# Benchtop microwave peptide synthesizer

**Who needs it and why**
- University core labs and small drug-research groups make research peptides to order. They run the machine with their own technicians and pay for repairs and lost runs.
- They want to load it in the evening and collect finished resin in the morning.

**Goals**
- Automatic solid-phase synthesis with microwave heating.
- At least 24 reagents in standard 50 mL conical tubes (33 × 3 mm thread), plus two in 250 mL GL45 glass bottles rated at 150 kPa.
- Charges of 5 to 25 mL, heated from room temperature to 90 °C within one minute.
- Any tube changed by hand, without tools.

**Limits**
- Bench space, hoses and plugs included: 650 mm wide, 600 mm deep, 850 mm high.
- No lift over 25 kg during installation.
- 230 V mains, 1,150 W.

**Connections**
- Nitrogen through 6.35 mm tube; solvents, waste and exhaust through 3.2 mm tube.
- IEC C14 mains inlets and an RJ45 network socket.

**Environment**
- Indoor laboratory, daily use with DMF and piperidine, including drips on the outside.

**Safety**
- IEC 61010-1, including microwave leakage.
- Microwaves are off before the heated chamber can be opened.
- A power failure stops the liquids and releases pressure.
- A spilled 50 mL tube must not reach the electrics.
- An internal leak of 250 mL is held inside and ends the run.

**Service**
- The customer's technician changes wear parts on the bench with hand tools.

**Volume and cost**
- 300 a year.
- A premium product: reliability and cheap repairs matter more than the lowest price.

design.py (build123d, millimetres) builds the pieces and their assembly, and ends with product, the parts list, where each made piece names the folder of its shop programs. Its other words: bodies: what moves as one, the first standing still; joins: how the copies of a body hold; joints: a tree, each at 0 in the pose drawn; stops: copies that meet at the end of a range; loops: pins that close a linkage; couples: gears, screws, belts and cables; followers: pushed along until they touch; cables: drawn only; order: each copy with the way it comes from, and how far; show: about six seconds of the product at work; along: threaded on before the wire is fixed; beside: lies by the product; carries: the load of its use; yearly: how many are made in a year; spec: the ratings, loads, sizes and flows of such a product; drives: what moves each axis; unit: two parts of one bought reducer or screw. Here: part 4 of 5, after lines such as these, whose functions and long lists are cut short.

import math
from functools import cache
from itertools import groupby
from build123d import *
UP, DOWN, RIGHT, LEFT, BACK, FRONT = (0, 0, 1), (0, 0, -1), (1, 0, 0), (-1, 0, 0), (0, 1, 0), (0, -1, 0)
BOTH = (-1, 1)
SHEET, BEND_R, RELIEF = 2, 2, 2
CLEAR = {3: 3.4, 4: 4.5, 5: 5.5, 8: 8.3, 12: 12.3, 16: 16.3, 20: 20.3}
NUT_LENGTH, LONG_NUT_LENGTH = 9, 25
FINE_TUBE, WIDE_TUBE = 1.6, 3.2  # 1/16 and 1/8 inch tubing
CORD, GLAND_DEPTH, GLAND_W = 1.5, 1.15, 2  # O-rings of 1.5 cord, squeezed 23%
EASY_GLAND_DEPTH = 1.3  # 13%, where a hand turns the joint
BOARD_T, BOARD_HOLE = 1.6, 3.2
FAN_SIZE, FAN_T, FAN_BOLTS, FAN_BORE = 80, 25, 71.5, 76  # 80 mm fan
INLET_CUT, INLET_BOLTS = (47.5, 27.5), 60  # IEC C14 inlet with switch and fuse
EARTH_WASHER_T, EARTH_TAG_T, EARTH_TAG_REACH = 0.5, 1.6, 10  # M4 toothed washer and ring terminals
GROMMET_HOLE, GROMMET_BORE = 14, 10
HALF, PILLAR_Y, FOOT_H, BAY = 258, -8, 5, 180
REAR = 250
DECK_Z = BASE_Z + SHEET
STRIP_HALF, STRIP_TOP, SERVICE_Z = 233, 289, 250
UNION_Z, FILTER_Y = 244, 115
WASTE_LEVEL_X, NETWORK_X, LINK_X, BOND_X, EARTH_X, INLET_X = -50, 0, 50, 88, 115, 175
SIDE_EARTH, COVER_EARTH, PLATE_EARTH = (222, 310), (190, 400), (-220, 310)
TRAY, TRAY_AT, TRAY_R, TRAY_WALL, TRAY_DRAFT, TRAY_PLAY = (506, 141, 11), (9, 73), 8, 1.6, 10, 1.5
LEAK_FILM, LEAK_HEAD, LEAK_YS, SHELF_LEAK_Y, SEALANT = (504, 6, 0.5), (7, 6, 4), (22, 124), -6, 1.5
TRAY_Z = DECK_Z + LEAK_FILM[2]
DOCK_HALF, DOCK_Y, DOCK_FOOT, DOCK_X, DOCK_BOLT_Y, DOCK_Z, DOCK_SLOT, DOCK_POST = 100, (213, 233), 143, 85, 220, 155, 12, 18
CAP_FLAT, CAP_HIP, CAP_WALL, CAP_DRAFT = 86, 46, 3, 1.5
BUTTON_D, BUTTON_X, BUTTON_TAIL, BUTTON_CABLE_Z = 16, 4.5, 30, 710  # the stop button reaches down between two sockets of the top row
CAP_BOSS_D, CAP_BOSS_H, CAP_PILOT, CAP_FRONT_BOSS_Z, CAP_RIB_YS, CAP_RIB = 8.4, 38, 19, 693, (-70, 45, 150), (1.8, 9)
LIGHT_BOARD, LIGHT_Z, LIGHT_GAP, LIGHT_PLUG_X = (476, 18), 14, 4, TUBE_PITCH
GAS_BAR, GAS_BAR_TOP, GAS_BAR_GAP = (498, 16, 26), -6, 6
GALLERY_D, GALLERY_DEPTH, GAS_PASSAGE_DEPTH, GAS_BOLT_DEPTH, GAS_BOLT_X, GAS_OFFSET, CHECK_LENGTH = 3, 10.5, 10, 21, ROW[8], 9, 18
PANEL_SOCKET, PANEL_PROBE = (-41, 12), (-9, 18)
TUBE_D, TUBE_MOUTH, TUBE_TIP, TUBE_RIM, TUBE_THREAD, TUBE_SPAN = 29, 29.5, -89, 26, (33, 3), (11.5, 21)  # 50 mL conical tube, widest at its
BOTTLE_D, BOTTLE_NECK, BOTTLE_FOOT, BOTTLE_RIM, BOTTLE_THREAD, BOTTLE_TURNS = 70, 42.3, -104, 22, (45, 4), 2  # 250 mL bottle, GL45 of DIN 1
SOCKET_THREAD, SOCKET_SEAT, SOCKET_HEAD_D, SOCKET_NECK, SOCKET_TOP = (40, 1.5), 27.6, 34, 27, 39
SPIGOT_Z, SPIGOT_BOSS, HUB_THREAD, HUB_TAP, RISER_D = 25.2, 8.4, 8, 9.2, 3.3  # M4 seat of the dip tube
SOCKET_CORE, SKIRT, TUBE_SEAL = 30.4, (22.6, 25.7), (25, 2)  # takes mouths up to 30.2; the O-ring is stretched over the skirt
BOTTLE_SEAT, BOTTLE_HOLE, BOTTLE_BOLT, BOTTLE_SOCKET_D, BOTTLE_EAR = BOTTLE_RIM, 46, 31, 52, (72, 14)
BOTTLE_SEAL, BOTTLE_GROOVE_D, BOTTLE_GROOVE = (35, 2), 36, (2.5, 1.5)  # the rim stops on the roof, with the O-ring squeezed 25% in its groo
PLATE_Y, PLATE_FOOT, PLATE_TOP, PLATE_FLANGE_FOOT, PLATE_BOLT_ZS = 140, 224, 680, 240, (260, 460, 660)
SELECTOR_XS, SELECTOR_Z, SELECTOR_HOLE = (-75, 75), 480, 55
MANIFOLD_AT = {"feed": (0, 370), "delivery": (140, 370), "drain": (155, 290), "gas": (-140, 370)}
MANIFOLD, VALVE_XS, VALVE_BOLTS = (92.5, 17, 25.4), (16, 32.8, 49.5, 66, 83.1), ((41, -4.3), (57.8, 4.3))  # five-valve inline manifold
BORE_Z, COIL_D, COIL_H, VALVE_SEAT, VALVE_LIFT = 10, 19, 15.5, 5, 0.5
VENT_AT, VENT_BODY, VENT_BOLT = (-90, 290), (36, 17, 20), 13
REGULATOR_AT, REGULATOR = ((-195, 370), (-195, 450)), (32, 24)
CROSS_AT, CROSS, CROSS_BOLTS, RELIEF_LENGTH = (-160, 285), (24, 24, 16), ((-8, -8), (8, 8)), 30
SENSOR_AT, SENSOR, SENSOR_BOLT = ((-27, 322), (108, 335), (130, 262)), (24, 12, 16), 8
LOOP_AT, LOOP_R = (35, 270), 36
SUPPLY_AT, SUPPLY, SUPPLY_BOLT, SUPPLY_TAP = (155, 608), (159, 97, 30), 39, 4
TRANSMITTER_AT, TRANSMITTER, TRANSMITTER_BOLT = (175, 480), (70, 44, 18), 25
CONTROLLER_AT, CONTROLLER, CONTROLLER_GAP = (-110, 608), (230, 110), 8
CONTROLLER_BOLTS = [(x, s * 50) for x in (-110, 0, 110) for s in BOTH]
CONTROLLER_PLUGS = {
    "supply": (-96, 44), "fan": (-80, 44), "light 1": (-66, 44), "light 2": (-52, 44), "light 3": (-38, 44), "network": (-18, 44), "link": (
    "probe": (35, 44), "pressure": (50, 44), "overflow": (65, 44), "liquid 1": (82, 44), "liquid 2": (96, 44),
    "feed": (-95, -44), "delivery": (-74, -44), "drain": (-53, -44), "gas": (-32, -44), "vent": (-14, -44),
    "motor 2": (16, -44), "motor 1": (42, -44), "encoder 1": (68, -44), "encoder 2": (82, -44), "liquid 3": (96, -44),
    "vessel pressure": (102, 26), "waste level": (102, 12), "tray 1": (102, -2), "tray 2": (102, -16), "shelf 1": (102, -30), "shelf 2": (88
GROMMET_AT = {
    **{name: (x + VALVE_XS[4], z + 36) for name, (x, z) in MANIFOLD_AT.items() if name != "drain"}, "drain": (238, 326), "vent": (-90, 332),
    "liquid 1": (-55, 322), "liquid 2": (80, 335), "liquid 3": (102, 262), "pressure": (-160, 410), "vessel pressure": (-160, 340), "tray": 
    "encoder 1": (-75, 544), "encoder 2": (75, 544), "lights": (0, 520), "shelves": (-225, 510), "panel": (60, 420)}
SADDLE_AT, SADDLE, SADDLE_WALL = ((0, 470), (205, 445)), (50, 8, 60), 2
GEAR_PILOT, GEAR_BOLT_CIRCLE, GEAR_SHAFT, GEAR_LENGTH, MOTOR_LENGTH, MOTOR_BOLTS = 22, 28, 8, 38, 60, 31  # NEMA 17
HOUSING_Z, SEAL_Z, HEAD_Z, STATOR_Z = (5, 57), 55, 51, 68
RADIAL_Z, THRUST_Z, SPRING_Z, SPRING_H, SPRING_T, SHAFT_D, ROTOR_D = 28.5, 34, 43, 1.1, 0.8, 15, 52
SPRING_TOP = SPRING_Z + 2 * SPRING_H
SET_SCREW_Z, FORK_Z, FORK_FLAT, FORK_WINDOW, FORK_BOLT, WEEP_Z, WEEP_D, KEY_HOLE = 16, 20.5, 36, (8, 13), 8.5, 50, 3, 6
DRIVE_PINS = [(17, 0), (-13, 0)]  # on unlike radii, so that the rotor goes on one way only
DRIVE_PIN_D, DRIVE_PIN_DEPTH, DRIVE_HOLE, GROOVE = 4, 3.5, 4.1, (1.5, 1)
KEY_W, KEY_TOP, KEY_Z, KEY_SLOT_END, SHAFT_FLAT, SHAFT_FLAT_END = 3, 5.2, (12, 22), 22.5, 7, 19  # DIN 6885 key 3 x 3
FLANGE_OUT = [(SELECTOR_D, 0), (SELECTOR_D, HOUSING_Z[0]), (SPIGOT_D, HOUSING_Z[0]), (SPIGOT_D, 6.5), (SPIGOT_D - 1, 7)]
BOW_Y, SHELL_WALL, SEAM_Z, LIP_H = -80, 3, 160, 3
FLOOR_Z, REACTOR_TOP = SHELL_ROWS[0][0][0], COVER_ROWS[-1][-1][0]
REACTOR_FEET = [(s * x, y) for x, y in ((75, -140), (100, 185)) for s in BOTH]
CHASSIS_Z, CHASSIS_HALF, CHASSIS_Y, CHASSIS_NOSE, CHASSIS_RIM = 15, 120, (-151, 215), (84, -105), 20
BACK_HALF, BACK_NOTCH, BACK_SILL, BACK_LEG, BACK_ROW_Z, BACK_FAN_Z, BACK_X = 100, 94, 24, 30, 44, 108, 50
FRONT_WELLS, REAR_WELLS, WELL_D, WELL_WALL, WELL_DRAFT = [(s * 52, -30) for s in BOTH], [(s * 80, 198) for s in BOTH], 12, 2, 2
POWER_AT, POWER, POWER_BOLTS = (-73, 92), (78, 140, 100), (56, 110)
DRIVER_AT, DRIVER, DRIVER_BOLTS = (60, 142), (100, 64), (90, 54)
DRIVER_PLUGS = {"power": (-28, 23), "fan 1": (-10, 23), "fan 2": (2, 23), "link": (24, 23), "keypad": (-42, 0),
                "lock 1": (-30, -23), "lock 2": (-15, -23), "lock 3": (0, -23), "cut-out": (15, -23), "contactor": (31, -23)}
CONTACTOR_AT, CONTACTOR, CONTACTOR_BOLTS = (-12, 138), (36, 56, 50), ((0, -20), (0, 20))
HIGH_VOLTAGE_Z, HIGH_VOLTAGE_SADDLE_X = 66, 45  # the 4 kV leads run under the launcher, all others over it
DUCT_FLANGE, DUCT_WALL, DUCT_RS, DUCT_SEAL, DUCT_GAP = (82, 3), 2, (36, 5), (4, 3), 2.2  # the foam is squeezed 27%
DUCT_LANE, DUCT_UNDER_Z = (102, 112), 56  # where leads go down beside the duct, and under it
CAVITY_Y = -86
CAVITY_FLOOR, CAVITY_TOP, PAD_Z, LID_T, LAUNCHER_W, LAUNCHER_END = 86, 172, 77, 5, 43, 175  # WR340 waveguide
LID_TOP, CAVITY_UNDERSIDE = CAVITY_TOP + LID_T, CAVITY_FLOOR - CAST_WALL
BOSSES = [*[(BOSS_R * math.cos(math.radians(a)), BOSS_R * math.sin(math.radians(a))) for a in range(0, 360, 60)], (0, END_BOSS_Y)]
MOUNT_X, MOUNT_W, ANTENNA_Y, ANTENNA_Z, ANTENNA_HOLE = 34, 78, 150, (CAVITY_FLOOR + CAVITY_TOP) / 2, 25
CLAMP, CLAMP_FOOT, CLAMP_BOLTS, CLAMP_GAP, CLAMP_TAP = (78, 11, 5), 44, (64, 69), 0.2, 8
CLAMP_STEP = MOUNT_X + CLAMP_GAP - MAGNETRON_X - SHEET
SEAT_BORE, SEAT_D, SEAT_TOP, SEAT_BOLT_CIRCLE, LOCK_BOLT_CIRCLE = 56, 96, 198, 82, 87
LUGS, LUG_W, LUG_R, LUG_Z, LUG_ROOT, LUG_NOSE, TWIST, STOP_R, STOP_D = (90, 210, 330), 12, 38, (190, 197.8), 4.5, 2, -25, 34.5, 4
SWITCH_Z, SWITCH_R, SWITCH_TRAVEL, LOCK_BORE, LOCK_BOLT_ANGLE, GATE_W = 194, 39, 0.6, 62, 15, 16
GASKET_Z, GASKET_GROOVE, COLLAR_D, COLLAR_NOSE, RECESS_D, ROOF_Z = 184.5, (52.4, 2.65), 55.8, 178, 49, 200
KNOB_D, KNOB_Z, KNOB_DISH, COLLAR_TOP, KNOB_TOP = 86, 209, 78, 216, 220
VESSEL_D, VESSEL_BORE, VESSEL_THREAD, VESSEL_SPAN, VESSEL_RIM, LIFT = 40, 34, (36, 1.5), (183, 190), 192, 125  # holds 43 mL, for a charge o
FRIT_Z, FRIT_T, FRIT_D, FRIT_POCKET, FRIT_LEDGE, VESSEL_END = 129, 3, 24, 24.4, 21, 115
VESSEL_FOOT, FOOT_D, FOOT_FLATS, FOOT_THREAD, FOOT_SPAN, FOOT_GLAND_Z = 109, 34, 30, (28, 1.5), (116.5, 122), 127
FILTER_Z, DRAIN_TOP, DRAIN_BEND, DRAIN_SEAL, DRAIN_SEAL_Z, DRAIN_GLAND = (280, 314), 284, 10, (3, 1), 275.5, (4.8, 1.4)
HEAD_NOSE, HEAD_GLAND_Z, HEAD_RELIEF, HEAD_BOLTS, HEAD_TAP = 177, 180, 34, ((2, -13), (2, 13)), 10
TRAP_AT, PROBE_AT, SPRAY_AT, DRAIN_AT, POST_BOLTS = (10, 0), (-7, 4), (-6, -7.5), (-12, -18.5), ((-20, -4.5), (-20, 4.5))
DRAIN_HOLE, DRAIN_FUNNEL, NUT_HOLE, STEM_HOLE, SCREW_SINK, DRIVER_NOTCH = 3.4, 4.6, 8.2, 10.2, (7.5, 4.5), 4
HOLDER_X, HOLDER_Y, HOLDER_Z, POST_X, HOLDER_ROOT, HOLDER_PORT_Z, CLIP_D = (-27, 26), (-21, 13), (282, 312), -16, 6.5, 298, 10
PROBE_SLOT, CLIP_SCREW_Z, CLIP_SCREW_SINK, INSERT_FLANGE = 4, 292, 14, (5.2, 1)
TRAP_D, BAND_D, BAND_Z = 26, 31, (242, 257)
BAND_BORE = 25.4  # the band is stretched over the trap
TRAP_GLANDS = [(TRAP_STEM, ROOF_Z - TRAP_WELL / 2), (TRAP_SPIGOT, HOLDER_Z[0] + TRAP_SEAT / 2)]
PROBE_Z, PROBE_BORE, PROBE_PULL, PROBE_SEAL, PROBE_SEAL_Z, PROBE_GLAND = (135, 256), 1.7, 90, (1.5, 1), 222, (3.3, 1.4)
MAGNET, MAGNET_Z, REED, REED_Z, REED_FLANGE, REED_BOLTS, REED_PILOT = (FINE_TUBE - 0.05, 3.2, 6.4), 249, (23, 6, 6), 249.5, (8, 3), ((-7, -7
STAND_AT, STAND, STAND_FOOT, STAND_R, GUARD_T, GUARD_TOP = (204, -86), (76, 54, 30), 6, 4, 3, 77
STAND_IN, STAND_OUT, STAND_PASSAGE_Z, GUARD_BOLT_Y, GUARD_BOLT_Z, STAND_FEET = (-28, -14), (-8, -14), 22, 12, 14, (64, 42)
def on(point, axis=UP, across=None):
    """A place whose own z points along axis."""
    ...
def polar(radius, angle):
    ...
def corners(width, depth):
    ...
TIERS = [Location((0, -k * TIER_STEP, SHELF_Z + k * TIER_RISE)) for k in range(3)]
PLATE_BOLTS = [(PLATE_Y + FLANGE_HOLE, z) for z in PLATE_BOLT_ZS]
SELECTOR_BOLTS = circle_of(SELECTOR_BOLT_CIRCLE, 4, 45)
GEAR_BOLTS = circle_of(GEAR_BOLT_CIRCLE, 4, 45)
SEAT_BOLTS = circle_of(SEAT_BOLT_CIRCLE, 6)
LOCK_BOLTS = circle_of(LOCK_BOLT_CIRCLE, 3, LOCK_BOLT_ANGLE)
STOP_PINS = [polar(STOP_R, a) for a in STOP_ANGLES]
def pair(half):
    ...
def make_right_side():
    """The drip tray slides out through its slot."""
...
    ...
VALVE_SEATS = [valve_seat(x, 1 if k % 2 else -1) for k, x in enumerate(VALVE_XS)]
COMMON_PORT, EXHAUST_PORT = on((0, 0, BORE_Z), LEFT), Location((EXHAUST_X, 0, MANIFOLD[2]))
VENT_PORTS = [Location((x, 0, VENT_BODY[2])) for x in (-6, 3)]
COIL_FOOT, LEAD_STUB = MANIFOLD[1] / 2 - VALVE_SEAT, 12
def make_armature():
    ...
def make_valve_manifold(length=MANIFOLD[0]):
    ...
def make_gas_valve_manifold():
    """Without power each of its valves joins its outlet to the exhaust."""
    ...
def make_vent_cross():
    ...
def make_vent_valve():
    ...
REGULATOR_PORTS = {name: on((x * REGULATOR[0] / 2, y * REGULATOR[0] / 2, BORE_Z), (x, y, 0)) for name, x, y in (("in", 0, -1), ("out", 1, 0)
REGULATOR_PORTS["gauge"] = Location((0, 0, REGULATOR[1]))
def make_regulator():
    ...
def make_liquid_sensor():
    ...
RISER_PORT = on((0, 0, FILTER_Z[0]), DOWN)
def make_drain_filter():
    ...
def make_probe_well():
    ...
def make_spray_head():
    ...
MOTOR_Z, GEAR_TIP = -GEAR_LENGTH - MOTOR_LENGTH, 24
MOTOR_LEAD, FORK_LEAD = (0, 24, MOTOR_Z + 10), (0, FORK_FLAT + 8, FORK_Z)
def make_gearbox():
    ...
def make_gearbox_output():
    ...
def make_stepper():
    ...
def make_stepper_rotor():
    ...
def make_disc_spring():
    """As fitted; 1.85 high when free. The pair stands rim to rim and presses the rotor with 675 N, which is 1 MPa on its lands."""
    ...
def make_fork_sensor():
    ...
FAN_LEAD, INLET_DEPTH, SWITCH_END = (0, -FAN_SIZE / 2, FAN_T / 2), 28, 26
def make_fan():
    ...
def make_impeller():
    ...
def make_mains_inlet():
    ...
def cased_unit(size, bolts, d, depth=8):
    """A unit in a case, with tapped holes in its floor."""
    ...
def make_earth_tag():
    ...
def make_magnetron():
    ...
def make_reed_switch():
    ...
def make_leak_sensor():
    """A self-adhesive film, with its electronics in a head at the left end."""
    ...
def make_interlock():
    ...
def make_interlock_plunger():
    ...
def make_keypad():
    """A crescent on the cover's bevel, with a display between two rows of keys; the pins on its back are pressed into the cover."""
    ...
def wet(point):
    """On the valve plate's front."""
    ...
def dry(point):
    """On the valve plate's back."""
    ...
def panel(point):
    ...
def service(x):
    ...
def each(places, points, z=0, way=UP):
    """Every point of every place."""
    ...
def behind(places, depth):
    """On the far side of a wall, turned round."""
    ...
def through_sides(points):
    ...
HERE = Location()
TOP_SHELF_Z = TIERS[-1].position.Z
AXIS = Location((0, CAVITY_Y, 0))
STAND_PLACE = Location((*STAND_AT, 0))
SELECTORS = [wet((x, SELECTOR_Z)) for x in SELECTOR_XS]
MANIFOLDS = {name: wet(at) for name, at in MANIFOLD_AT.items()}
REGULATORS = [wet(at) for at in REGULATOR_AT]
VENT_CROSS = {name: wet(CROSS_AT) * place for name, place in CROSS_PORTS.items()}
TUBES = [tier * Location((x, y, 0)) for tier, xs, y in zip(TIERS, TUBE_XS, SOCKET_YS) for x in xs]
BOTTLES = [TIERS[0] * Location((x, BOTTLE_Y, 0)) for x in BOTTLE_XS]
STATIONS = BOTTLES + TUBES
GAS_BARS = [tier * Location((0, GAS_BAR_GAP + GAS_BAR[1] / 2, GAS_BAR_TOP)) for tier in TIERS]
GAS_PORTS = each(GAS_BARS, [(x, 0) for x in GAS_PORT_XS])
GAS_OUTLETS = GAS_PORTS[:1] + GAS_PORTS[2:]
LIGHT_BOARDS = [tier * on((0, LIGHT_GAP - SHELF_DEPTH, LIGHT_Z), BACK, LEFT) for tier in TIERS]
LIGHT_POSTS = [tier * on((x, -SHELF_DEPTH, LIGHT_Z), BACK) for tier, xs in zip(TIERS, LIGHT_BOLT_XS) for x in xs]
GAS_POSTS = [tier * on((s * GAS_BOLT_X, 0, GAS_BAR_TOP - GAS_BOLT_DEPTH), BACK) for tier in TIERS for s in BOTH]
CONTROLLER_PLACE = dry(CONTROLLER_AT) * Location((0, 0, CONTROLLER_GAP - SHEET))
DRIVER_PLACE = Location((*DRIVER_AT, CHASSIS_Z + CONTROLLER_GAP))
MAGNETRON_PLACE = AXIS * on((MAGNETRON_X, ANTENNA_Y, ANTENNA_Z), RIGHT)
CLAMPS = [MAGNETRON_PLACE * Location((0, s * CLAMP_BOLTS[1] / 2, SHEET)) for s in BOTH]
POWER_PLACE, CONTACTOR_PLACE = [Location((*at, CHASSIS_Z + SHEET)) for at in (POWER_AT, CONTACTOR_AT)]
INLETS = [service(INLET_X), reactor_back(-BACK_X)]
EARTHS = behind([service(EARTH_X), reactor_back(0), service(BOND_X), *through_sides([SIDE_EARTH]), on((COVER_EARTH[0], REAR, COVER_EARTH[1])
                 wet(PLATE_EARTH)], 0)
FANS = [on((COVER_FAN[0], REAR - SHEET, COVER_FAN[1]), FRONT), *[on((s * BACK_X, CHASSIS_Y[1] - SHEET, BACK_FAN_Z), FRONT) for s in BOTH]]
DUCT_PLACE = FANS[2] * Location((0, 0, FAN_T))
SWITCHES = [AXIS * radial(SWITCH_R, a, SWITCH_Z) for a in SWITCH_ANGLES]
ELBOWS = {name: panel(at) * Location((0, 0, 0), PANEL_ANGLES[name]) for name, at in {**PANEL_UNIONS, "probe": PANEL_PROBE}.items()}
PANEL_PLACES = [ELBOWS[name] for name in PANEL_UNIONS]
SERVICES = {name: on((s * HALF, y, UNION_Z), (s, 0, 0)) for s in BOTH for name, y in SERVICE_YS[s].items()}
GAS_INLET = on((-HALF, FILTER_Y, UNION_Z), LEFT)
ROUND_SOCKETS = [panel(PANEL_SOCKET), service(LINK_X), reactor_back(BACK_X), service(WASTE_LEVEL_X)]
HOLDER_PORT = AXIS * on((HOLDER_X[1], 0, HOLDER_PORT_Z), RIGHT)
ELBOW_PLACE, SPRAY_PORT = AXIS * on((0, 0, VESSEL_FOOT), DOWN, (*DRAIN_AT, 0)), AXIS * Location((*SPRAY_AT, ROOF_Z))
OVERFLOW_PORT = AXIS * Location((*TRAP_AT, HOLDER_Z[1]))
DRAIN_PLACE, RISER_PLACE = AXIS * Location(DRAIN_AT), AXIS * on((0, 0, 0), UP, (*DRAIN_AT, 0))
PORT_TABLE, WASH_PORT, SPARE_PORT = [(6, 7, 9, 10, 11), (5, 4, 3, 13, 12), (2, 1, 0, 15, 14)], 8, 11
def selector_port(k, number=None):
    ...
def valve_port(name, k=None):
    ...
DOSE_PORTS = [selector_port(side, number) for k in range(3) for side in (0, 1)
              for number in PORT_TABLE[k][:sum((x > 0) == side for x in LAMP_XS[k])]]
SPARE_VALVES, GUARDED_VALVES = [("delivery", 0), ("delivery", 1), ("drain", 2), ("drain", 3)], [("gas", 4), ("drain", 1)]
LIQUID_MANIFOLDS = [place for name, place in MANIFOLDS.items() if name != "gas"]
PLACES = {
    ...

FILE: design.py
    "Light board screw": each(LIGHT_POSTS, [(0, 0)], LIGHT_GAP + BOARD_T),
    "Tube socket": TUBES,
    "Socket lock nut": each(TUBES, [(0, 0)], SHEET),
    "Tube seal": each(TUBES, [(0, 0)], (TUBE_RIM + SOCKET_SEAT) / 2),
    "Dip tube": TUBES,
    "Reagent tube": TUBES,
    "Bottle socket": BOTTLES,
    "Bottle socket screw": each(BOTTLES, pair(BOTTLE_BOLT), 0, DOWN),
    "Bottle seal": each(BOTTLES, [(0, 0)], BOTTLE_SEAT + BOTTLE_GROOVE[1] / 2),
    "Bottle dip tube": BOTTLES,
    "Socket fitting": [station * p for station in STATIONS for p in SOCKET_PORTS],
    "Gas manifold": GAS_BARS,
    "Manifold standoff": GAS_POSTS,
    "Manifold screw": each(GAS_POSTS, [(0, 0)], GAS_BAR_GAP + GAS_BAR[1]),
    "Manifold plug": [GAS_PORTS[1], *[bar * on((s * GAS_BAR[0] / 2, 0, -GALLERY_DEPTH), (s, 0, 0)) for bar in GAS_BARS for s in BOTH]],
    "Manifold fitting": GAS_BARS,
    "Gas fitting": GAS_OUTLETS,
    "Panel union": PANEL_PLACES,
    "Panel union nut": behind([*PANEL_PLACES, panel(PANEL_PROBE)], 2 * SHEET),
    "Service union": list(SERVICES.values()),
    "Service union nut": behind(SERVICES.values(), SHEET),
    "Round socket": ROUND_SOCKETS,
    "Round socket nut": behind(ROUND_SOCKETS[:1], 2 * SHEET) + behind(ROUND_SOCKETS[1:], SHEET),
    "Panel nut": behind([GAS_INLET, service(NETWORK_X), *REGULATORS], SHEET),
    "Mains inlet": INLETS,
    "Inlet nut": each(INLETS, pair(INLET_BOLTS / 2), -SHEET, DOWN),
    "Inlet screw": each(INLETS, pair(INLET_BOLTS / 2), 3),
    "Earth stud": EARTHS,
    "Earth washer": each(EARTHS, [(0, 0)], SHEET),
    "Earth tag": each(EARTHS, [(0, 0)], SHEET + EARTH_WASHER_T),
    "Earth nut": each(EARTHS, [(0, 0)], SHEET + EARTH_WASHER_T + EARTH_TAG_T),
    "Plate nut": behind(through_sides(PLATE_BOLTS), 2 * SHEET),
    "Plate screw": through_sides(PLATE_BOLTS),
    "Grommet": [wet(at) for at in GROMMET_AT.values()],
    "Selector": SELECTORS,
    "Selector screw": each(SELECTORS, SELECTOR_BOLTS, -SHEET, DOWN),
    "Stator screw": each(SELECTORS, SELECTOR_BOLTS, STATOR_Z),
    "Gearbox screw": each(SELECTORS, GEAR_BOLTS, FLANGE_OUT[-1][1]),
    "Motor screw": each(SELECTORS, corners(MOTOR_BOLTS, MOTOR_BOLTS), MOTOR_Z, DOWN),
    "Set screw": [s * on((0, -SHAFT_FLAT - 6, SET_SCREW_Z), FRONT) for s in SELECTORS],
    "Drive pin": each(SELECTORS, DRIVE_PINS, HEAD_Z - DRIVE_PIN_DEPTH),
    "Radial bearing": each(SELECTORS, [(0, 0)], RADIAL_Z),
    "Disc spring": [s * on((0, 0, z), way) for s in SELECTORS for z, way in ((SPRING_Z, UP), (SPRING_TOP, DOWN))],
    "Fork screw": [s * on((x, FORK_FLAT + 2, FORK_Z), BACK) for s in SELECTORS for x, _ in pair(FORK_BOLT)],
    "Selector fitting": DOSE_PORTS,
    "Line fitting": [*[selector_port(k, n) for k in (0, 1) for n in (None, WASH_PORT)],
                     *[valve_port(name, k) for name in MANIFOLDS for k in (None, *range(5)) if (name, k) not in SPARE_VALVES + GUARDED_VALVES],
                     *[wet(VENT_AT) * p for p in VENT_PORTS], *[REGULATORS[0] * REGULATOR_PORTS[n] for n in ("in", "out", "top")], REGULATORS[1] * REGULATOR_PORTS["in"],
                     MANIFOLDS["gas"] * EXHAUST_PORT, VENT_CROSS["vessel"], VENT_CROSS["valve"]],
    "Line check valve": [valve_port(*valve) for valve in GUARDED_VALVES],
    "Restrictor": [REGULATORS[1] * REGULATOR_PORTS["out"]],
    "Inlet fitting": [GAS_INLET * FILTER_PORT],
    "Port plug": [selector_port(0, SPARE_PORT), *[valve_port(*valve) for valve in SPARE_VALVES], *[REGULATORS[1] * REGULATOR_PORTS[n] for n in ("top", "side", "gauge")]],
    "Valve manifold": LIQUID_MANIFOLDS,
    "Valve armature": [m * seat for m in LIQUID_MANIFOLDS for seat in VALVE_SEATS],
    "Gas valve armature": [MANIFOLDS["gas"] * seat for seat in VALVE_SEATS],
    "Valve nut": [dry(p) for p in MANIFOLD_BOLTS],
    "Valve screw": each(MANIFOLDS.values(), VALVE_BOLTS, MANIFOLD[2]),
    "Regulator": REGULATORS,
    "Relief valve": [REGULATORS[0] * REGULATOR_PORTS["side"]],
    "Pressure sensor": [REGULATORS[0] * REGULATOR_PORTS["gauge"], VENT_CROSS["sensor"]],
    "Vessel relief valve": [VENT_CROSS["relief"]],
    "Liquid sensor": [wet(at) for at in SENSOR_AT],
    "Unit screw": [*[dry(p) for p in REAR_FIXED], *[wet(p) for p in TRANSMITTER_BOLTS]],
    "Short unit screw": [wet(p) for p in SUPPLY_BOLTS],
    "Wire saddle": [*[dry(at) for at in SADDLE_AT], Location((HIGH_VOLTAGE_SADDLE_X, CAVITY_Y + ANTENNA_Y, CHASSIS_Z + SHEET), 90)],
    "Board standoff": each([CONTROLLER_PLACE], CONTROLLER_BOLTS, -CONTROLLER_GAP) + each([DRIVER_PLACE], corners(*DRIVER_BOLTS), -CONTROLLER_GAP),
    "Board screw": each([CONTROLLER_PLACE], CONTROLLER_BOLTS, BOARD_T) + each([DRIVER_PLACE], corners(*DRIVER_BOLTS), BOARD_T),
    "Fan": FANS[:2],
    "Fan screw": each(FANS[:2], corners(FAN_BOLTS, FAN_BOLTS), -SHEET, DOWN),
    "Duct screw": each(FANS[2:], corners(FAN_BOLTS, FAN_BOLTS), -SHEET, DOWN),
    "Fan nut": each(FANS[:2], corners(FAN_BOLTS, FAN_BOLTS), FAN_T) + each([DUCT_PLACE], corners(FAN_BOLTS, FAN_BOLTS), DUCT_FLANGE[1]),
    "Reactor foot": each([HERE], REACTOR_FEET, FLOOR_Z),
    "Chassis nut": each([HERE], REACTOR_FEET, CHASSIS_Z + SHEET) + each([HERE], REAR_WELLS, LID_TOP - SHEET, DOWN),
    "Reactor cover screw": each([HERE], FRONT_WELLS + REAR_WELLS, LID_TOP + SHELL_WALL),
    "Cavity spacer": each([HERE], SPACERS, CHASSIS_Z + SHEET),
    "Spacer screw": each([HERE], SPACERS, CHASSIS_Z, DOWN),
    "Supply screw": each([POWER_PLACE], corners(*POWER_BOLTS), -SHEET, DOWN) + each([CONTACTOR_PLACE], CONTACTOR_BOLTS, -SHEET, DOWN),
    "Magnetron clamp": CLAMPS,
    "Magnetron screw": each(CLAMPS, pair(CLAMP_BOLTS[0] / 2), CLAMP_STEP + CLAMP[2]),
    "Lid screw": each([AXIS], BOSSES, LID_TOP),
    "Seat screw": each([AXIS], SEAT_BOLTS, CAVITY_TOP, DOWN),
    "Lock plate screw": each([AXIS], LOCK_BOLTS, SEAT_TOP + SHEET),
    "Stop pin": each([AXIS], STOP_PINS, LUG_Z[0] - STOP_DEPTH),
    "Interlock switch": SWITCHES,
    "Interlock nut": each(SWITCHES, [(0, 0)], SEAT_D / 2 - SWITCH_R),
    "Filter screw": [AXIS * on((DRAIN_AT[0], DRAIN_AT[1] + CLIP_D / 2 + 10, CLIP_SCREW_Z), BACK)],
    "Holder screw": each([AXIS], POST_BOLTS, ROOF_Z + SCREW_SINK[1], DOWN),
    "Head screw": each([AXIS], HEAD_BOLTS, COLLAR_TOP - SCREW_SINK[1]),
    "Vessel fitting": [HOLDER_PORT],
    "Spray fitting": [SPRAY_PORT],
    "Probe fitting": [AXIS * Location((*PROBE_AT, ROOF_Z))],
    "Overflow sensor": [OVERFLOW_PORT],
    "Probe switch screw": [AXIS * screw * Location((0, 0, REED_FLANGE[1])) for screw in REED_SCREWS],
    "Stand foot": each([STAND_PLACE], corners(*STAND_FEET), STAND_FOOT),
    "Stand fitting": [STAND_PLACE * Location((*STAND_IN, STAND_TOP))],
    "Stand plug": [STAND_PLACE * STAND_PLUG],
    "Waste filter": [STAND_PLACE * Location((*STAND_OUT, STAND_TOP))],
    "Guard screw": [STAND_PLACE * on((STAND[0] / 2 + GUARD_T, s * GUARD_BOLT_Y, GUARD_BOLT_Z), RIGHT) for s in BOTH],
}


def placed(name, piece):
    return [place * piece for place in PLACES[name]]


if __name__ == "__main__":
    assembly = Compound(children=[
        HERE * make_base(),  # Base-1
        HERE * make_left_side(),  # Left side-1
        HERE * make_right_side(),  # Right side-1
        *placed("Pillar", make_pillar()),  # Pillar
        *placed("Pillar nut", clinch_nut(4)),  # Pillar nut
        *placed("Pillar stud", ring(0, 4, 0, 12)),  # Pillar stud
        *placed("Pillar stud nut", make_nylon_nut()),  # Pillar stud nut
        *placed("Foot", stud_foot(20, FOOT_H, 8)),  # Foot
        *placed("Base nut", clinch_nut(4)),  # Base nut
        *placed("Base screw", button_screw(4, 8)),  # Base screw
        Location((0, 0, DECK_Z)) * make_apron(),  # Apron-1
        *placed("Apron screw", button_screw(4, 16)),  # Apron screw
        HERE * make_dock(),  # Dock-1
        *placed("Dock nut", clinch_nut(4)),  # Dock nut
        *placed("Dock screw", button_screw(4, 8)),  # Dock screw
        *placed("Dock standoff", standoff(4, DOCK_POST)),  # Dock standoff
        Location((*TRAY_AT, TRAY_Z)) * make_drip_tray(),  # Drip tray-1
        *placed("Leak sensor", make_leak_sensor()),  # Leak sensor
        *placed("Shelf sealant", make_sealant()),  # Shelf sealant
        HERE * make_rear_cover(),  # Rear cover-1
        *placed("Side nut", clinch_nut(4)),  # Side nut
        *placed("Rear cover screw", button_screw(4, 8)),  # Rear cover screw
        *placed("Hatch", make_hatch()),  # Hatch
        *placed("Hatch nut", clinch_nut(4)),  # Hatch nut
        *placed("Hatch screw", button_screw(4, 8)),  # Hatch screw
        HERE * make_cap(),  # Cap-1
        BUTTON_PLACE * make_stop_button(),  # Stop button-1
        BUTTON_PLACE * on((0, 0, -CAP_WALL), DOWN) * hex_nut(BUTTON_D, 20, 4),  # Stop nut-1
        *placed("Cap spacer", ring(CLEAR[4], 7, 0, CAP_FRONT_BOSS_Z - TOP_SHELF_Z - SHEET)),  # Cap spacer
        *placed("Cap front screw", tapping_screw(45)),  # Cap front screw
        *placed("Cap screw", tapping_screw(13)),  # Cap screw
        TIERS[0] * make_lower_tier(),  # Lower tier-1
        *placed("Upper tier", make_upper_tier()),  # Upper tier
        *placed("Tier nut", clinch_nut(4)),  # Tier nut
        *placed("Tier screw", button_screw(4, 6)),  # Tier screw
        *placed("Lower strip", make_lower_strip()),  # Lower strip
        *placed("Upper strip", make_upper_strip()),  # Upper strip
        *placed("Lower light board", make_lower_light_board()),  # Lower light board
        *placed("Upper light board", make_upper_light_board()),  # Upper light board
        *placed("Light standoff", standoff(3, LIGHT_GAP)),  # Light standoff
        *placed("Light board screw", button_screw(3, 5)),  # Light board screw
        *placed("Tube socket", make_tube_socket()),  # Tube socket
        *placed("Socket lock nut", make_lock_nut()),  # Socket lock nut
        *placed("Tube seal", o_ring(*TUBE_SEAL)),  # Tube seal
        *placed("Dip tube", dip_tube(TUBE_TIP, SPIGOT_Z)),  # Dip tube
        *placed("Reagent tube", make_reagent_tube()),  # Reagent tube
        *placed("Bottle socket", make_bottle_socket()),  # Bottle socket
        *placed("Bottle socket screw", tapping_screw(13)),  # Bottle socket screw
        *placed("Bottle seal", o_ring(*BOTTLE_SEAL)),  # Bottle seal
        *placed("Bottle dip tube", dip_tube(BOTTLE_FOOT, BOTTLE_SEAT)),  # Bottle dip tube
        BOTTLES[0] * make_bottle(),  # Clear bottle-1
        BOTTLES[0] * ring(BOTTLE_NECK, BOTTLE_COLLAR_D, SHOULDER_Z + 1, -1),  # Clear bottle collar-1
        BOTTLES[1] * make_bottle(),  # Red bottle-1
        BOTTLES[1] * ring(BOTTLE_NECK, BOTTLE_COLLAR_D, SHOULDER_Z + 1, -1),  # Red bottle collar-1
        *placed("Socket fitting", tube_nut(FINE_TUBE)),  # Socket fitting
        *placed("Gas manifold", make_gas_manifold()),  # Gas manifold
        *placed("Manifold standoff", standoff(4, GAS_BAR_GAP)),  # Manifold standoff
        *placed("Manifold screw", button_screw(4, 20)),  # Manifold screw
        *placed("Manifold plug", make_port_plug()),  # Manifold plug
        *placed("Manifold fitting", tube_nut(WIDE_TUBE)),  # Manifold fitting
        *placed("Gas fitting", tube_nut(FINE_TUBE)),  # Gas fitting
        panel((0, 0)) * Location((0, 0, -SHEET)) * make_connection_panel(),  # Connection panel-1
        *placed("Panel union", panel_elbow(7, WIDE_TUBE)),  # Panel union
        ELBOWS["probe"] * panel_elbow(5),  # Probe socket-1
        *placed("Panel union nut", hex_nut(8, 13, 4)),  # Panel union nut
        *placed("Service union", make_union()),  # Service union
        *placed("Service union nut", hex_nut(8, 13, 4)),  # Service union nut
        *placed("Round socket", make_round_socket()),  # Round socket
        *placed("Round socket nut", hex_nut(12, 18, 6)),  # Round socket nut
        GAS_INLET * make_gas_filter(),  # Gas filter-1
        *placed("Inlet fitting", tube_nut(WIDE_TUBE)),  # Inlet fitting
        service(NETWORK_X) * make_network_socket(),  # Network socket-1
        *placed("Panel nut", hex_nut(20, 24, 5)),  # Panel nut
        *placed("Mains inlet", make_mains_inlet()),  # Mains inlet
        *placed("Inlet nut", clinch_nut(3)),  # Inlet nut
        *placed("Inlet screw", button_screw(3, 8)),  # Inlet screw
        *placed("Earth stud", ring(0, 4, 0, 12)),  # Earth stud
        *placed("Earth washer", ring(4.3, 8, 0, EARTH_WASHER_T)),  # Earth washer
        *placed("Earth tag", make_earth_tag()),  # Earth tag
        *placed("Earth nut", hex_nut(4, 7, 3.2)),  # Earth nut
        HERE * make_valve_plate(),  # Valve plate-1
        *placed("Plate nut", clinch_nut(4)),  # Plate nut
        *placed("Plate screw", button_screw(4, 8)),  # Plate screw
        *placed("Grommet", grommet(GROMMET_HOLE, GROMMET_BORE)),  # Grommet
        *placed("Selector", make_selector_housing()),  # Selector housing
        *placed("Selector", make_motor_flange()),  # Motor flange
        *placed("Selector", make_selector_shaft()),  # Selector shaft
        *placed("Selector", make_encoder_wheel()),  # Encoder wheel
        *placed("Selector", make_rotor_seal()),  # Rotor seal
        *placed("Selector", make_selector_stator()),  # Selector stator
        *placed("Selector", make_gearbox()),  # Gearbox
        *placed("Selector", make_gearbox_output()),  # Gearbox output
        *placed("Selector", ring(5, 9, -32, -20.5)),  # Gearbox sun
        *placed("Selector", make_stepper()),  # Stepper
        *placed("Selector", make_stepper_rotor()),  # Stepper rotor
        *placed("Radial bearing", ring(SHAFT_D, 17.9, 0, 5)),  # Bearing inner ring
        *placed("Radial bearing", ring(18, 24, 0, 5)),  # Bearing outer ring
        *placed("Selector", ring(16, 28, THRUST_Z, THRUST_Z + 2.7)),  # Thrust washer
        *placed("Selector", ring(SHAFT_D, 27.6, THRUST_Z + 2.7, SPRING_Z)),  # Thrust race
        *placed("Selector", make_fork_sensor()),  # Fork sensor
        *placed("Disc spring", make_disc_spring()),  # Disc spring
        *placed("Drive pin", ring(0, DRIVE_PIN_D, 0, 6)),  # Drive pin
        *placed("Set screw", set_screw(4, 6)),  # Set screw
        *placed("Fork screw", button_screw(3, 6)),  # Fork screw
        *placed("Gearbox screw", cap_screw(3, 12)),  # Gearbox screw
        *placed("Motor screw", cap_screw(3, 65)),  # Motor screw
        *placed("Stator screw", cap_screw(4, 20)),  # Stator screw
        *placed("Selector screw", cap_screw(4, 16)),  # Selector screw
        *placed("Selector fitting", tube_nut(FINE_TUBE)),  # Selector fitting
        *placed("Valve manifold", make_valve_manifold()),  # Valve manifold
        *placed("Valve armature", make_armature()),  # Valve armature
        MANIFOLDS["gas"] * make_gas_valve_manifold(),  # Gas valve manifold-1
        *placed("Gas valve armature", make_armature()),  # Gas valve armature
        *placed("Valve nut", clinch_nut(3)),  # Valve nut
        *placed("Valve screw", cap_screw(3, 30)),  # Valve screw
        wet(VENT_AT) * make_vent_valve(),  # Vent valve-1
        wet(VENT_AT) * valve_seat(0, 1) * Location((0, 0, VALVE_LIFT)) * make_armature(),  # Vent armature-1
        wet(CROSS_AT) * make_vent_cross(),  # Vent cross-1
        *placed("Vessel relief valve", fitting((12, 0.5), (12, 20), (8, 22), (8, RELIEF_LENGTH), bore=0)),  # Vessel relief valve
        *placed("Regulator", make_regulator()),  # Regulator
        *placed("Relief valve", fitting((12, 0.5), (12, 20), (9, 22), bore=0)),  # Relief valve
        *placed("Pressure sensor", fitting((14, 0.5), (14, 20), (6, GAUGE_LENGTH), bore=0)),  # Pressure sensor
        *placed("Line fitting", tube_nut(WIDE_TUBE)),  # Line fitting
        *placed("Line check valve", check_valve(WIDE_TUBE)),  # Line check valve
        *placed("Restrictor", check_valve(WIDE_TUBE)),  # Restrictor
        *placed("Port plug", make_port_plug()),  # Port plug
        *placed("Liquid sensor", make_liquid_sensor()),  # Liquid sensor
        dry(SUPPLY_AT) * cased_unit(SUPPLY, tuple(pair(SUPPLY_BOLT)), 3, SUPPLY_TAP),  # Power supply-1
        dry(TRANSMITTER_AT) * cased_unit(TRANSMITTER, tuple(pair(TRANSMITTER_BOLT)), 3),  # Probe transmitter-1
        *placed("Unit screw", button_screw(3, 8)),  # Unit screw
        *placed("Short unit screw", button_screw(3, 5)),  # Short unit screw
        *placed("Wire saddle", make_saddle()),  # Wire saddle
        CONTROLLER_PLACE * make_controller_board(),  # Controller board-1
        DRIVER_PLACE * make_reactor_board(),  # Reactor board-1
        *placed("Board standoff", standoff(3, CONTROLLER_GAP)),  # Board standoff
        *placed("Board screw", button_screw(3, 6)),  # Board screw
        *placed("Fan", make_fan()),  # Fan
        *placed("Fan", make_impeller()),  # Impeller
        *placed("Fan screw", button_screw(4, 35)),  # Fan screw
        FANS[2] * make_fan(),  # Magnetron fan-1
        FANS[2] * make_impeller(),  # Magnetron impeller-1
        DUCT_PLACE * make_duct(),  # Duct-1
        DUCT_PLACE * DUCT_MOUTH * make_duct_seal(),  # Duct seal-1
        *placed("Duct screw", button_screw(4, 40)),  # Duct screw
        *placed("Fan nut", make_nylon_nut()),  # Fan nut
        HERE * make_reactor_shell(),  # Reactor shell-1
        HERE * make_reactor_cover(),  # Reactor cover-1
        HERE * make_keypad(),  # Keypad-1
        HERE * make_reactor_chassis(),  # Reactor chassis-1
        *placed("Reactor foot", stud_foot(20, FLOOR_Z, 13)),  # Reactor foot
        *placed("Chassis nut", clinch_nut(4)),  # Chassis nut
        *placed("Reactor cover screw", button_screw(4, 8)),  # Reactor cover screw
        POWER_PLACE * cased_unit(POWER, tuple(corners(*POWER_BOLTS)), 4),  # Magnetron supply-1
        CONTACTOR_PLACE * cased_unit(CONTACTOR, CONTACTOR_BOLTS, 4),  # Contactor-1
        *placed("Supply screw", button_screw(4, 8)),  # Supply screw
        AXIS * make_cavity(),  # Cavity-1
        *placed("Cavity spacer", make_spacer()),  # Cavity spacer
        *placed("Spacer screw", button_screw(5, 10)),  # Spacer screw
        MAGNETRON_PLACE * make_magnetron(),  # Magnetron-1
        *placed("Magnetron clamp", make_magnetron_clamp()),  # Magnetron clamp
        *placed("Magnetron screw", cap_screw(4, 12)),  # Magnetron screw
        AXIS * make_cavity_lid(),  # Cavity lid-1
        AXIS * make_lid_gasket(),  # Lid gasket-1
        AXIS * Location((0, 0, CAVITY_TOP + GLAND_DEPTH / 2)) * o_ring(2 * RING_GROOVE_R + GLAND_W - CORD, CORD),  # Wall gasket-1
        *placed("Lid screw", cap_screw(5, 12)),  # Lid screw
        AXIS * make_collar_seat(),  # Collar seat-1
        *placed("Seat screw", countersunk_screw(4, 12)),  # Seat screw
        *placed("Stop pin", ring(0, STOP_D, 0, 12)),  # Stop pin
        AXIS * make_lock_plate(),  # Lock plate-1
        *placed("Lock plate screw", button_screw(3, 8)),  # Lock plate screw
        *placed("Interlock switch", make_interlock()),  # Interlock switch
        *placed("Interlock switch", make_interlock_plunger()),  # Interlock plunger
        *placed("Interlock nut", hex_nut(5, 8, 2.5)),  # Interlock nut
        AXIS * make_spill_cup(),  # Spill cup-1
        AXIS * make_collar(),  # Collar-1
        AXIS * make_collar_gasket(),  # Collar gasket-1
        AXIS * make_vessel_head(),  # Vessel head-1
        *placed("Head screw", cap_screw(4, 20)),  # Head screw

        AXIS * gland_ring(VESSEL_BORE, HEAD_GLAND_Z, EASY_GLAND_DEPTH),  # Head seal-1
        AXIS * make_vessel(),  # Vessel-1
        AXIS * make_vessel_foot(),  # Vessel foot-1
        AXIS * gland_ring(FRIT_POCKET, FOOT_GLAND_Z),  # Foot seal-1
        AXIS * ring(0, FRIT_D, FRIT_Z, FRIT_Z + FRIT_T),  # Frit-1
        ELBOW_PLACE * make_drain_elbow(),  # Drain elbow-1
        ELBOW_PLACE * make_drain_swivel(),  # Drain swivel-1
        RISER_PLACE * make_drain_riser(),  # Drain riser-1
        AXIS * Location(SPRAY_AT) * make_spray_head(),  # Spray head-1
        AXIS * Location(PROBE_AT) * make_probe_well(),  # Probe well-1
        AXIS * Location(PROBE_AT) * ring(0, FINE_TUBE, *PROBE_Z),  # Probe-1
        AXIS * Location((*PROBE_AT, MAGNET_Z)) * ring(*MAGNET[:2], 0, MAGNET[2]),  # Probe magnet-1
        AXIS * REED_PLACE * make_reed_switch(),  # Probe switch-1
        *placed("Probe switch screw", tapping_screw(9.5, 2.9)),  # Probe switch screw
        *placed("Probe fitting", make_probe_nut()),  # Probe fitting
        AXIS * Location((*PROBE_AT, PROBE_SEAL_Z)) * o_ring(*PROBE_SEAL),  # Probe seal-1
        *placed("Spray fitting", tube_nut(WIDE_TUBE, LONG_NUT_LENGTH)),  # Spray fitting
        AXIS * Location(TRAP_AT) * make_overflow_trap(),  # Overflow trap-1
        AXIS * Location(TRAP_AT) * gland_ring(*TRAP_GLANDS[0]),  # Stem seal-1
        AXIS * Location(TRAP_AT) * gland_ring(*TRAP_GLANDS[1]),  # Trap seal-1
        AXIS * Location(TRAP_AT) * ring(BAND_BORE, BAND_D, *BAND_Z),  # Grip band-1
        AXIS * make_holder(),  # Holder-1
        *placed("Holder screw", cap_screw(4, 25)),  # Holder screw
        DRAIN_PLACE * make_drain_filter(),  # Drain filter-1
        DRAIN_PLACE * RISER_PORT * make_riser_nut(),  # Riser fitting-1
        DRAIN_PLACE * Location((0, 0, DRAIN_SEAL_Z)) * o_ring(*DRAIN_SEAL),  # Riser seal-1
        *placed("Filter screw", set_screw(4, 10)),  # Filter screw
        *placed("Overflow sensor", make_overflow_sensor()),  # Overflow sensor
        *placed("Vessel fitting", tube_nut(WIDE_TUBE)),  # Vessel fitting
        STAND_PLACE * make_stand_block(),  # Stand block-1
        STAND_PLACE * make_splash_guard(),  # Splash guard-1
        *placed("Guard screw", tapping_screw(13)),  # Guard screw
        *placed("Stand foot", stud_foot(10, STAND_FOOT, 8)),  # Stand foot
        *placed("Stand fitting", tube_nut(WIDE_TUBE)),  # Stand fitting
        *placed("Stand plug", make_port_plug()),  # Stand plug
        *placed("Waste filter", fitting((9, 0.5), (9, 5), (14, 6), (14, CARTRIDGE_TOP))),  # Waste filter
    ])


# ================================================================ tubing and wiring
def point(place, z=0, x=0, y=0):
    return (place * Location((x, y, z))).position


def heading(place):
    return point(place, 1) - point(place)


def numbers(vector):
    return [round(v, 3) for v in vector]


def lead(d, finish, *way, carried=0, by="collar"):
    """A tube or cable along straight runs with round bends; its first carried corners move with the body named."""
    way = [Vector(p) for p in way]
    runs = [b - a for a, b in zip(way, way[1:])]
    halves = [0, *[math.radians(a.get_angle(b)) / 2 for a, b in zip(runs, runs[1:])], 0]
    room = [0.98 * run.length / max(math.tan(a) + math.tan(b), 0.01) for run, a, b in zip(runs, halves, halves[1:])]
    through = [[by if carried else "frame", way[0], runs[0].normalized()]]
    for k in range(1, len(runs)):
        if halves[k] < 0.01:
            continue
        radius, ahead = min(4 * d + 4, room[k - 1], room[k]), runs[k - 1].normalized()
        inward = (runs[k] - ahead * runs[k].dot(ahead)).normalized()
        start, steps = way[k] - ahead * radius * math.tan(halves[k]), math.ceil(halves[k] / 0.4)
        for turn in [2 * halves[k] * i / steps for i in range(steps + 1)]:
            spot = start + (ahead * math.sin(turn) + inward * (1 - math.cos(turn))) * radius
            if (spot - through[-1][1]).length > 1.5 and (spot - way[-1]).length > 1.5:
                through.append([by if k <= carried else "frame", spot, ahead * math.cos(turn) + inward * math.sin(turn)])
    through.append([by if carried >= len(runs) else "frame", way[-1], runs[-1].normalized()])
    return {"d": d, "finish": finish, "through": [[body, numbers(spot), numbers(along)] for body, spot, along in through]}


def out_of(place, mouth=NUT_LENGTH, reach=20):
    """The start of a way: out of a fitting, and straight on."""
    return [point(place, mouth), point(place, mouth + reach)]


def into(place, mouth=NUT_LENGTH, reach=20):
    return out_of(place, mouth, reach)[::-1]


def tubing(*way, d=WIDE_TUBE, carried=0):
    return lead(d, "#e9edf2 plastic", *way, carried=carried)


def wire(*way, d=3, colour="dark grey", **moving):
    return lead(d, f"{colour} plastic", *way, **moving)


def twin(*way):
    """Both cores of a low-voltage lead, side by side."""
    way = [Vector(p) for p in way]
    skew, ends = Vector(0.6, 0.6, 0.6), [(way[1] - way[0]).normalized(), (way[-1] - way[-2]).normalized()]
    first, last = [skew - along * skew.dot(along) for along in ends]
    shifts = [first, *[skew] * (len(way) - 2), last]
    return [wire(*[p + shift * s for p, shift in zip(way, shifts)], d=1.4, colour=colour) for s, colour in zip(BOTH, ("#b3221c", "black"))]


LINE_Y, HARNESS_Y, HARNESS_Z, ROOF_RUN_Z = 44, 182, 536, 191  # the planes that lines and cables run in


def reagent_lines():
    lines = []
    for station, outlet, dose in zip(STATIONS, GAS_OUTLETS, DOSE_PORTS):
        liquid, gas = [point(station * p, NUT_LENGTH) for p in SOCKET_PORTS]
        top, mouth = point(outlet, NUT_LENGTH), point(dose, NUT_LENGTH)
        lines.append(tubing(gas, (gas.X, top.Y - 12, gas.Z), (top.X, top.Y, gas.Z), top, d=FINE_TUBE))
        lines.append(tubing(liquid, (liquid.X, top.Y + 16, liquid.Z), (mouth.X, LINE_Y, mouth.Z), mouth, d=FINE_TUBE))
    return lines


def to_service(name, x, z):
    """The end of a way: from a point over the tray to a union in the side."""
    tail = point(SERVICES[name], -UNION_IN)
    return [(x, tail.Y, z), *into(SERVICES[name], -UNION_IN, -16)]


def dosing_loop():
    y, low = PLATE_Y - BORE_Z, LOOP_AT[1] - LOOP_R
    (x1, _), (x2, _), high = *SENSOR_AT[:2], MANIFOLD_AT["feed"][1]
    coil = [(LOOP_AT[0] + x, y - k, LOOP_AT[1] + z) for k, (x, z) in enumerate(polar(LOOP_R / math.cos(math.pi / 8), a - 67.5) for a in range(0, 810, 45))]
    return tubing(point(valve_port("feed"), NUT_LENGTH), (x1, y, high), (x1, y, low), *coil, (LOOP_AT[0] + LOOP_R, y - 12, LOOP_AT[1] + 20),
                  (x2, y, LOOP_AT[1] + 40), (x2, y, high), point(valve_port("delivery"), NUT_LENGTH))


def cabinet_lines():
    gas, low_gas = [{name: r * p for name, p in REGULATOR_PORTS.items()} for r in REGULATORS]
    inside = {name: into(place, -UNION_IN, -24) for name, place in ELBOWS.items()}
    vent, drain_x, y = [wet(VENT_AT) * p for p in VENT_PORTS], SENSOR_AT[2][0], PLATE_Y - BORE_Z
    lines = [
        tubing(*out_of(gas["in"], reach=16), (REGULATOR_AT[0][0], FILTER_Y, 304), *into(GAS_INLET * FILTER_PORT, reach=18)),
        tubing(point(gas["out"], NUT_LENGTH), point(valve_port("gas"), NUT_LENGTH)),
        tubing(point(gas["top"], NUT_LENGTH), point(low_gas["in"], NUT_LENGTH)),
        tubing(*out_of(low_gas["out"], CHECK_LENGTH), (-141, 70, 430), *into(valve_port("drain", 1), CHECK_LENGTH, 31)),
        tubing(*out_of(valve_port("feed", 2), reach=16), *to_service("solvent", 20, UNION_Z)),
        tubing(*out_of(valve_port("feed", 3), reach=34), *to_service("base", 40, UNION_Z)),
        tubing(*out_of(valve_port("gas", 3), reach=52), *to_service("bottle gas", -100, UNION_Z)),
        tubing(*out_of(MANIFOLDS["gas"] * EXHAUST_PORT, reach=70), *to_service("exhaust", -70, UNION_Z)),
        tubing(*out_of(vent[0], reach=58), *to_service("vent", -60, 236)),
        tubing(*out_of(VENT_CROSS["relief"], RELIEF_LENGTH, 16), (-218, 62, 285), *to_service("relief", -20, 229)),
        tubing(*out_of(valve_port("drain", 0), reach=16), (171, 90, UNION_Z), *to_service("waste", 196, UNION_Z)),
        tubing(*out_of(valve_port("gas", 4), CHECK_LENGTH, 25), *into(valve_port("feed", 4), reach=34)),
        tubing(*out_of(valve_port("delivery", 4)), *into(valve_port("drain", 4))),
        tubing(*out_of(valve_port("delivery", 2)), *inside["spray"]),
        tubing(*out_of(valve_port("delivery", 3)), *inside["sample"]),
        tubing(*[point(ELBOWS[name] * ARM, ARM_LENGTH) for name in ("sample", "return")]),
        tubing(*inside["return"][::-1], *to_service("prime", 190, 236)),
        tubing(*out_of(VENT_CROSS["vessel"], reach=12), (CROSS_AT[0], 80, 252), (-120, 62, 276), *inside["vent"]),
        tubing(*out_of(VENT_CROSS["valve"], reach=14), (-125, 88, CROSS_AT[1]), *into(vent[1], reach=23)),
        tubing(point(valve_port("drain"), NUT_LENGTH), (drain_x, y, MANIFOLD_AT["drain"][1]), (drain_x, y, 236), (drain_x, 80, 236), *inside["drain"]),
        dosing_loop(),
        tubing(*out_of(SERVICES["waste"], UNION_OUT, 11), (HALF + UNION_OUT + 11, REAR + 32, UNION_Z), (BAY - 4, REAR + 32, 88), (BAY - 4, STAND_AT[1] + STAND_IN[1], 88),
               point(PLACES["Stand fitting"][0], NUT_LENGTH)),
        tubing(*out_of(PLACES["Waste filter"][0], CARTRIDGE_TOP, 18), (BAY - 4, -50, 112), (BAY - 4, REAR + 48, 112), (BAY - 4, REAR + 48, 20))]
    for k, wash in enumerate(("wash A", "wash B")):
        feed = point(valve_port("feed", k), NUT_LENGTH)
        lines.append(tubing(*out_of(selector_port(k), reach=26), (feed.X, LINE_Y - 6, feed.Z), feed))
        lines.append(tubing(*out_of(selector_port(k, WASH_PORT), reach=16), (SELECTOR_XS[k], LINE_Y + 4, 400), *to_service(wash, 110 + 40 * k, UNION_Z + 6)))
    for k, bar in enumerate(GAS_BARS):
        start, over = out_of(bar, reach=18)
        lines.append(tubing(start, over, (0, over.Y + 36, over.Z), *[(-5 * k, LINE_Y - 8, 420)][:k], *into(valve_port("gas", k), reach=40)))
    return lines


def along_the_wall(name, lane, z, *via):
    """The end of a way: in between two tubes of the lowest row, and behind them to an elbow of the panel."""
    mouth = point(ELBOWS[name] * ARM, ARM_LENGTH)
    return [(lane, mouth.Y, z), *[(x, mouth.Y, height) for x, height in via], mouth]


def vessel_lines():
    """Each bows forward, with slack for the collar's twist and lift; none lies under a tube."""
    high, tip, reed = point(AXIS, FILTER_Z[1], *DRAIN_AT), point(AXIS, PROBE_Z[1], *PROBE_AT), point(AXIS * REED_PLACE, REED[2] / 2, REED[0] / 2)
    cable = [Vector(p) for p in (*out_of(OVERFLOW_PORT, SENSOR_TOP, 26), (40, -165, 340), (70, -165, 300), *into(ROUND_SOCKETS[0], SOCKET_PLUG, 36))]
    beside = [p + (-4.2, 0, 0) for p in cable]
    return [
        tubing(high, high + (0, 0, 22), high + (0, -24, 22), (high.X, high.Y - 24, 256), (46, -160, 258), *along_the_wall("drain", 46, 258), carried=3),
        tubing(*out_of(SPRAY_PORT, LONG_NUT_LENGTH, 42), (SPRAY_AT[0], -122, 270), (51, -150, 267.5), *along_the_wall("spray", 51, 267.5, (146.6, 267.5)), carried=2),
        tubing(*out_of(HOLDER_PORT, reach=17), (56, -150, HOLDER_PORT_Z), (56, -150, 276), *along_the_wall("vent", 56, 276), carried=1),
        wire(*cable, d=4.5, carried=1),
        wire(reed, reed + (0, 0, -8), (reed.X, -68, 230), (18, -68, 230), (18, -71, 318), beside[0] + (0, 1, 8), *beside[1:], d=2, carried=6),
        wire(tip, tip + (0, 0, 12), (0, -62, 270), (38, -62, 278), (40, -115, 286), (66, -115, 287), (51, -60, 287),
             *along_the_wall("probe", 51, 287, (74, 288), (88, 303), (103, 303)), d=FINE_TUBE, colour="#1c2a8c", carried=1, by="probe")]


def to_controller(name):
    plug = point(CONTROLLER_PLACE, BOARD_T, *CONTROLLER_PLUGS[name])
    return [(plug.X, HARNESS_Y, plug.Z), plug]


def up_the_back(name, x, z):
    """From a point behind the valve plate into the trunk between the selectors, and up to its plug."""
    lane, layer = divmod(list(CONTROLLER_PLUGS).index(name), 3)
    trunk = [(5 * lane - 22, HARNESS_Y + 5 * layer - 5, level_z) for level_z in (z + 12, HARNESS_Z)] if z < SELECTOR_Z else []
    return [(x, HARNESS_Y, z), *trunk, *to_controller(name)]


def through_plate(name, hole=None, shift=0, y=PLATE_Y - BORE_Z):
    x, z = GROMMET_AT[hole or name]
    return [(x + shift, y, z), *up_the_back(name, x + shift, z)]


def from_tag(stud, reach=22):
    return out_of(stud * Location((0, EARTH_TAG_REACH, 0)), SHEET + EARTH_WASHER_T + EARTH_TAG_T, reach)


def earth_wire(*way):
    return wire(*way, d=2.2, colour="#8fb322")


def bonding():
    """The coated panels round the mains wiring each have their own stud."""
    bond, left_side, right_side, cover, plate = [from_tag(stud) for stud in EARTHS[2:]]
    return [earth_wire(*bond, (BOND_X, SIDE_EARTH[0], 290), *left_side[::-1]), earth_wire(*bond, (BOND_X, SIDE_EARTH[0], 286), *right_side[::-1]),
            earth_wire(*right_side, (COVER_EARTH[0], 206, 345), *cover[::-1]), earth_wire(*left_side, (PLATE_EARTH[0], 196, PLATE_EARTH[1]), *plate[::-1])]


def mains(inlet, earth, terminals, *via):
    """Live and neutral from the inlet's switch and fuse to a supply; earth by way of the stud."""
    cores = [wire(point(inlet, -INLET_DEPTH, y=y), point(inlet, -INLET_DEPTH - 13, y=y), *[Vector(p) + (x, 0, 0) for p in via], *into(place, 0, 12), d=2.2, colour=colour)
             for x, y, place, colour in zip((-3, 3), (-7, 7), terminals, ("#6b3b1e", "#2455c3"))]
    ends = [into(inlet * Location((-12, 0, 0)), -INLET_DEPTH, -13), [*via, *into(terminals[2], 0, 12)]]
    return cores + [earth_wire(*from_tag(earth, 38), *end) for end in ends]


def cabinet_wiring():
    terminals = [dry(SUPPLY_AT) * on((x, -SUPPLY[1] / 2, 15), FRONT) for x in (-52, -62, -72, -30)]
    fibre, signal = [dry(TRANSMITTER_AT) * on((0, s * TRANSMITTER[1] / 2, 10), (0, s, 0)) for s in BOTH]
    x, z = GROMMET_AT["panel"]
    cables = [
        *mains(INLETS[0], EARTHS[0], terminals, (212, 192, 320), (212, 192, 510)), *bonding(),
        wire(*out_of(terminals[3], 0, 18), (150, 196, 540), *to_controller("supply"), d=4.5),
        *twin(point(FANS[0], FAN_LEAD[2], *FAN_LEAD[:2]), point(FANS[0], FAN_LEAD[2], 0, FAN_LEAD[1] - 16), (60, 215, 545), *to_controller("fan")),
        wire(*out_of(service(NETWORK_X), -FILTER_TAIL, -16), (NETWORK_X, HARNESS_Y + 10, HARNESS_Z), *to_controller("network"), d=4),
        wire(point(ROUND_SOCKETS[1], -SOCKET_TAIL), *up_the_back("link", LINK_X, SERVICE_Z), d=4),
        wire(*out_of(ROUND_SOCKETS[1], SOCKET_PLUG, 16), (BACK_X, REAR + 38, BACK_ROW_Z), point(ROUND_SOCKETS[2], SOCKET_PLUG), d=4),
        wire(*out_of(ROUND_SOCKETS[0], -SOCKET_TAIL, -40), *through_plate("overflow", "panel", -2, 70)),
        wire(*out_of(panel(PANEL_PROBE), -UNION_IN, -40), (x + 2, 70, z), (x + 2, HARNESS_Y - 16, z), *into(fibre, 0, 26), d=FINE_TUBE, colour="#1c2a8c"),
        wire(*out_of(signal, 0, 24), (120, HARNESS_Y + 6, HARNESS_Z), *to_controller("probe"), d=4.5),
        wire(*out_of(PLACES["Pressure sensor"][0], GAUGE_LENGTH, 16), *through_plate("pressure", y=74)),
        wire(point(VENT_CROSS["sensor"], GAUGE_LENGTH), *through_plate("vessel pressure")),
        wire(point(ROUND_SOCKETS[3], -SOCKET_TAIL), *up_the_back("waste level", WASTE_LEVEL_X, SERVICE_Z)),
        wire(*out_of(BUTTON_PLACE, -BUTTON_TAIL, -12), (BUTTON_X, -80, BUTTON_CABLE_Z), (to_controller("stop")[0][0], HARNESS_Y, BUTTON_CABLE_Z), *to_controller("stop"), d=4),
        *twin(point(wet(VENT_AT) * valve_seat(0, 1), COIL_FOOT + COIL_H), *through_plate("vent"))]
    cables += [wire(point(place, BORE_Z, VALVE_XS[-1], LEAD_STUB), *through_plate(name, y=PLATE_Y - 18), d=4) for name, place in MANIFOLDS.items()]
    cables += [wire(point(wet(at), BORE_Z, -SENSOR[0] / 2), *through_plate(f"liquid {k}")) for k, at in enumerate(SENSOR_AT, 1)]
    for k, selector in enumerate(SELECTORS, 1):
        fork, motor = point(selector, FORK_LEAD[2], *FORK_LEAD[:2]), point(selector, MOTOR_LEAD[2], *MOTOR_LEAD[:2])
        cables.append(wire(fork, *through_plate(f"encoder {k}", y=fork.Y)))
        cables.append(wire(motor, (motor.X, motor.Y, HARNESS_Z), *to_controller(f"motor {k}"), d=4))
    heads = [out_of(place * Location(((LEAK_HEAD[0] - LEAK_FILM[0]) / 2, 0)), LEAK_HEAD[2], 12) for place in PLACES["Leak sensor"]]
    for k, (start, over) in enumerate(heads[:2]):
        y = LEAK_YS[1] + 3 * k - 3
        cables.append(wire(start, over, *[(over.X, y, over.Z)][k:], (-220, y, over.Z), *through_plate(f"tray {k + 1}", "tray", 4 * k - 2, y), d=2.4))
    for k, (start, over) in enumerate(heads[2:]):
        cables.append(wire(start, over, (over.X, LINE_Y, over.Z), *through_plate(f"shelf {k + 1}", "shelves", 3 * k - 3, LINE_Y + 20), d=2.4))
    for k, board in enumerate(LIGHT_BOARDS):
        cables.append(wire(*out_of(board * Location((-LIGHT_PLUG_X, 0, 0)), BOARD_T, 96), *through_plate(f"light {k + 1}", "lights", 3 * k - 3, LINE_Y + 10), d=2.6))
    return cables


def to_driver(name, z=DUCT_UNDER_Z):
    plug = point(DRIVER_PLACE, BOARD_T, *DRIVER_PLUGS[name])
    return [(plug.X, plug.Y, z), plug]


def round_the_duct(name, k, z=ROOF_RUN_Z):
    """The end of a way: from under the cover down beside the duct, in lane k, and under it to a plug."""
    x, y = DUCT_LANE[0], DUCT_LANE[1] + 6 * k
    return [(x, y, z), (x, y, DUCT_UNDER_Z), *to_driver(name)]
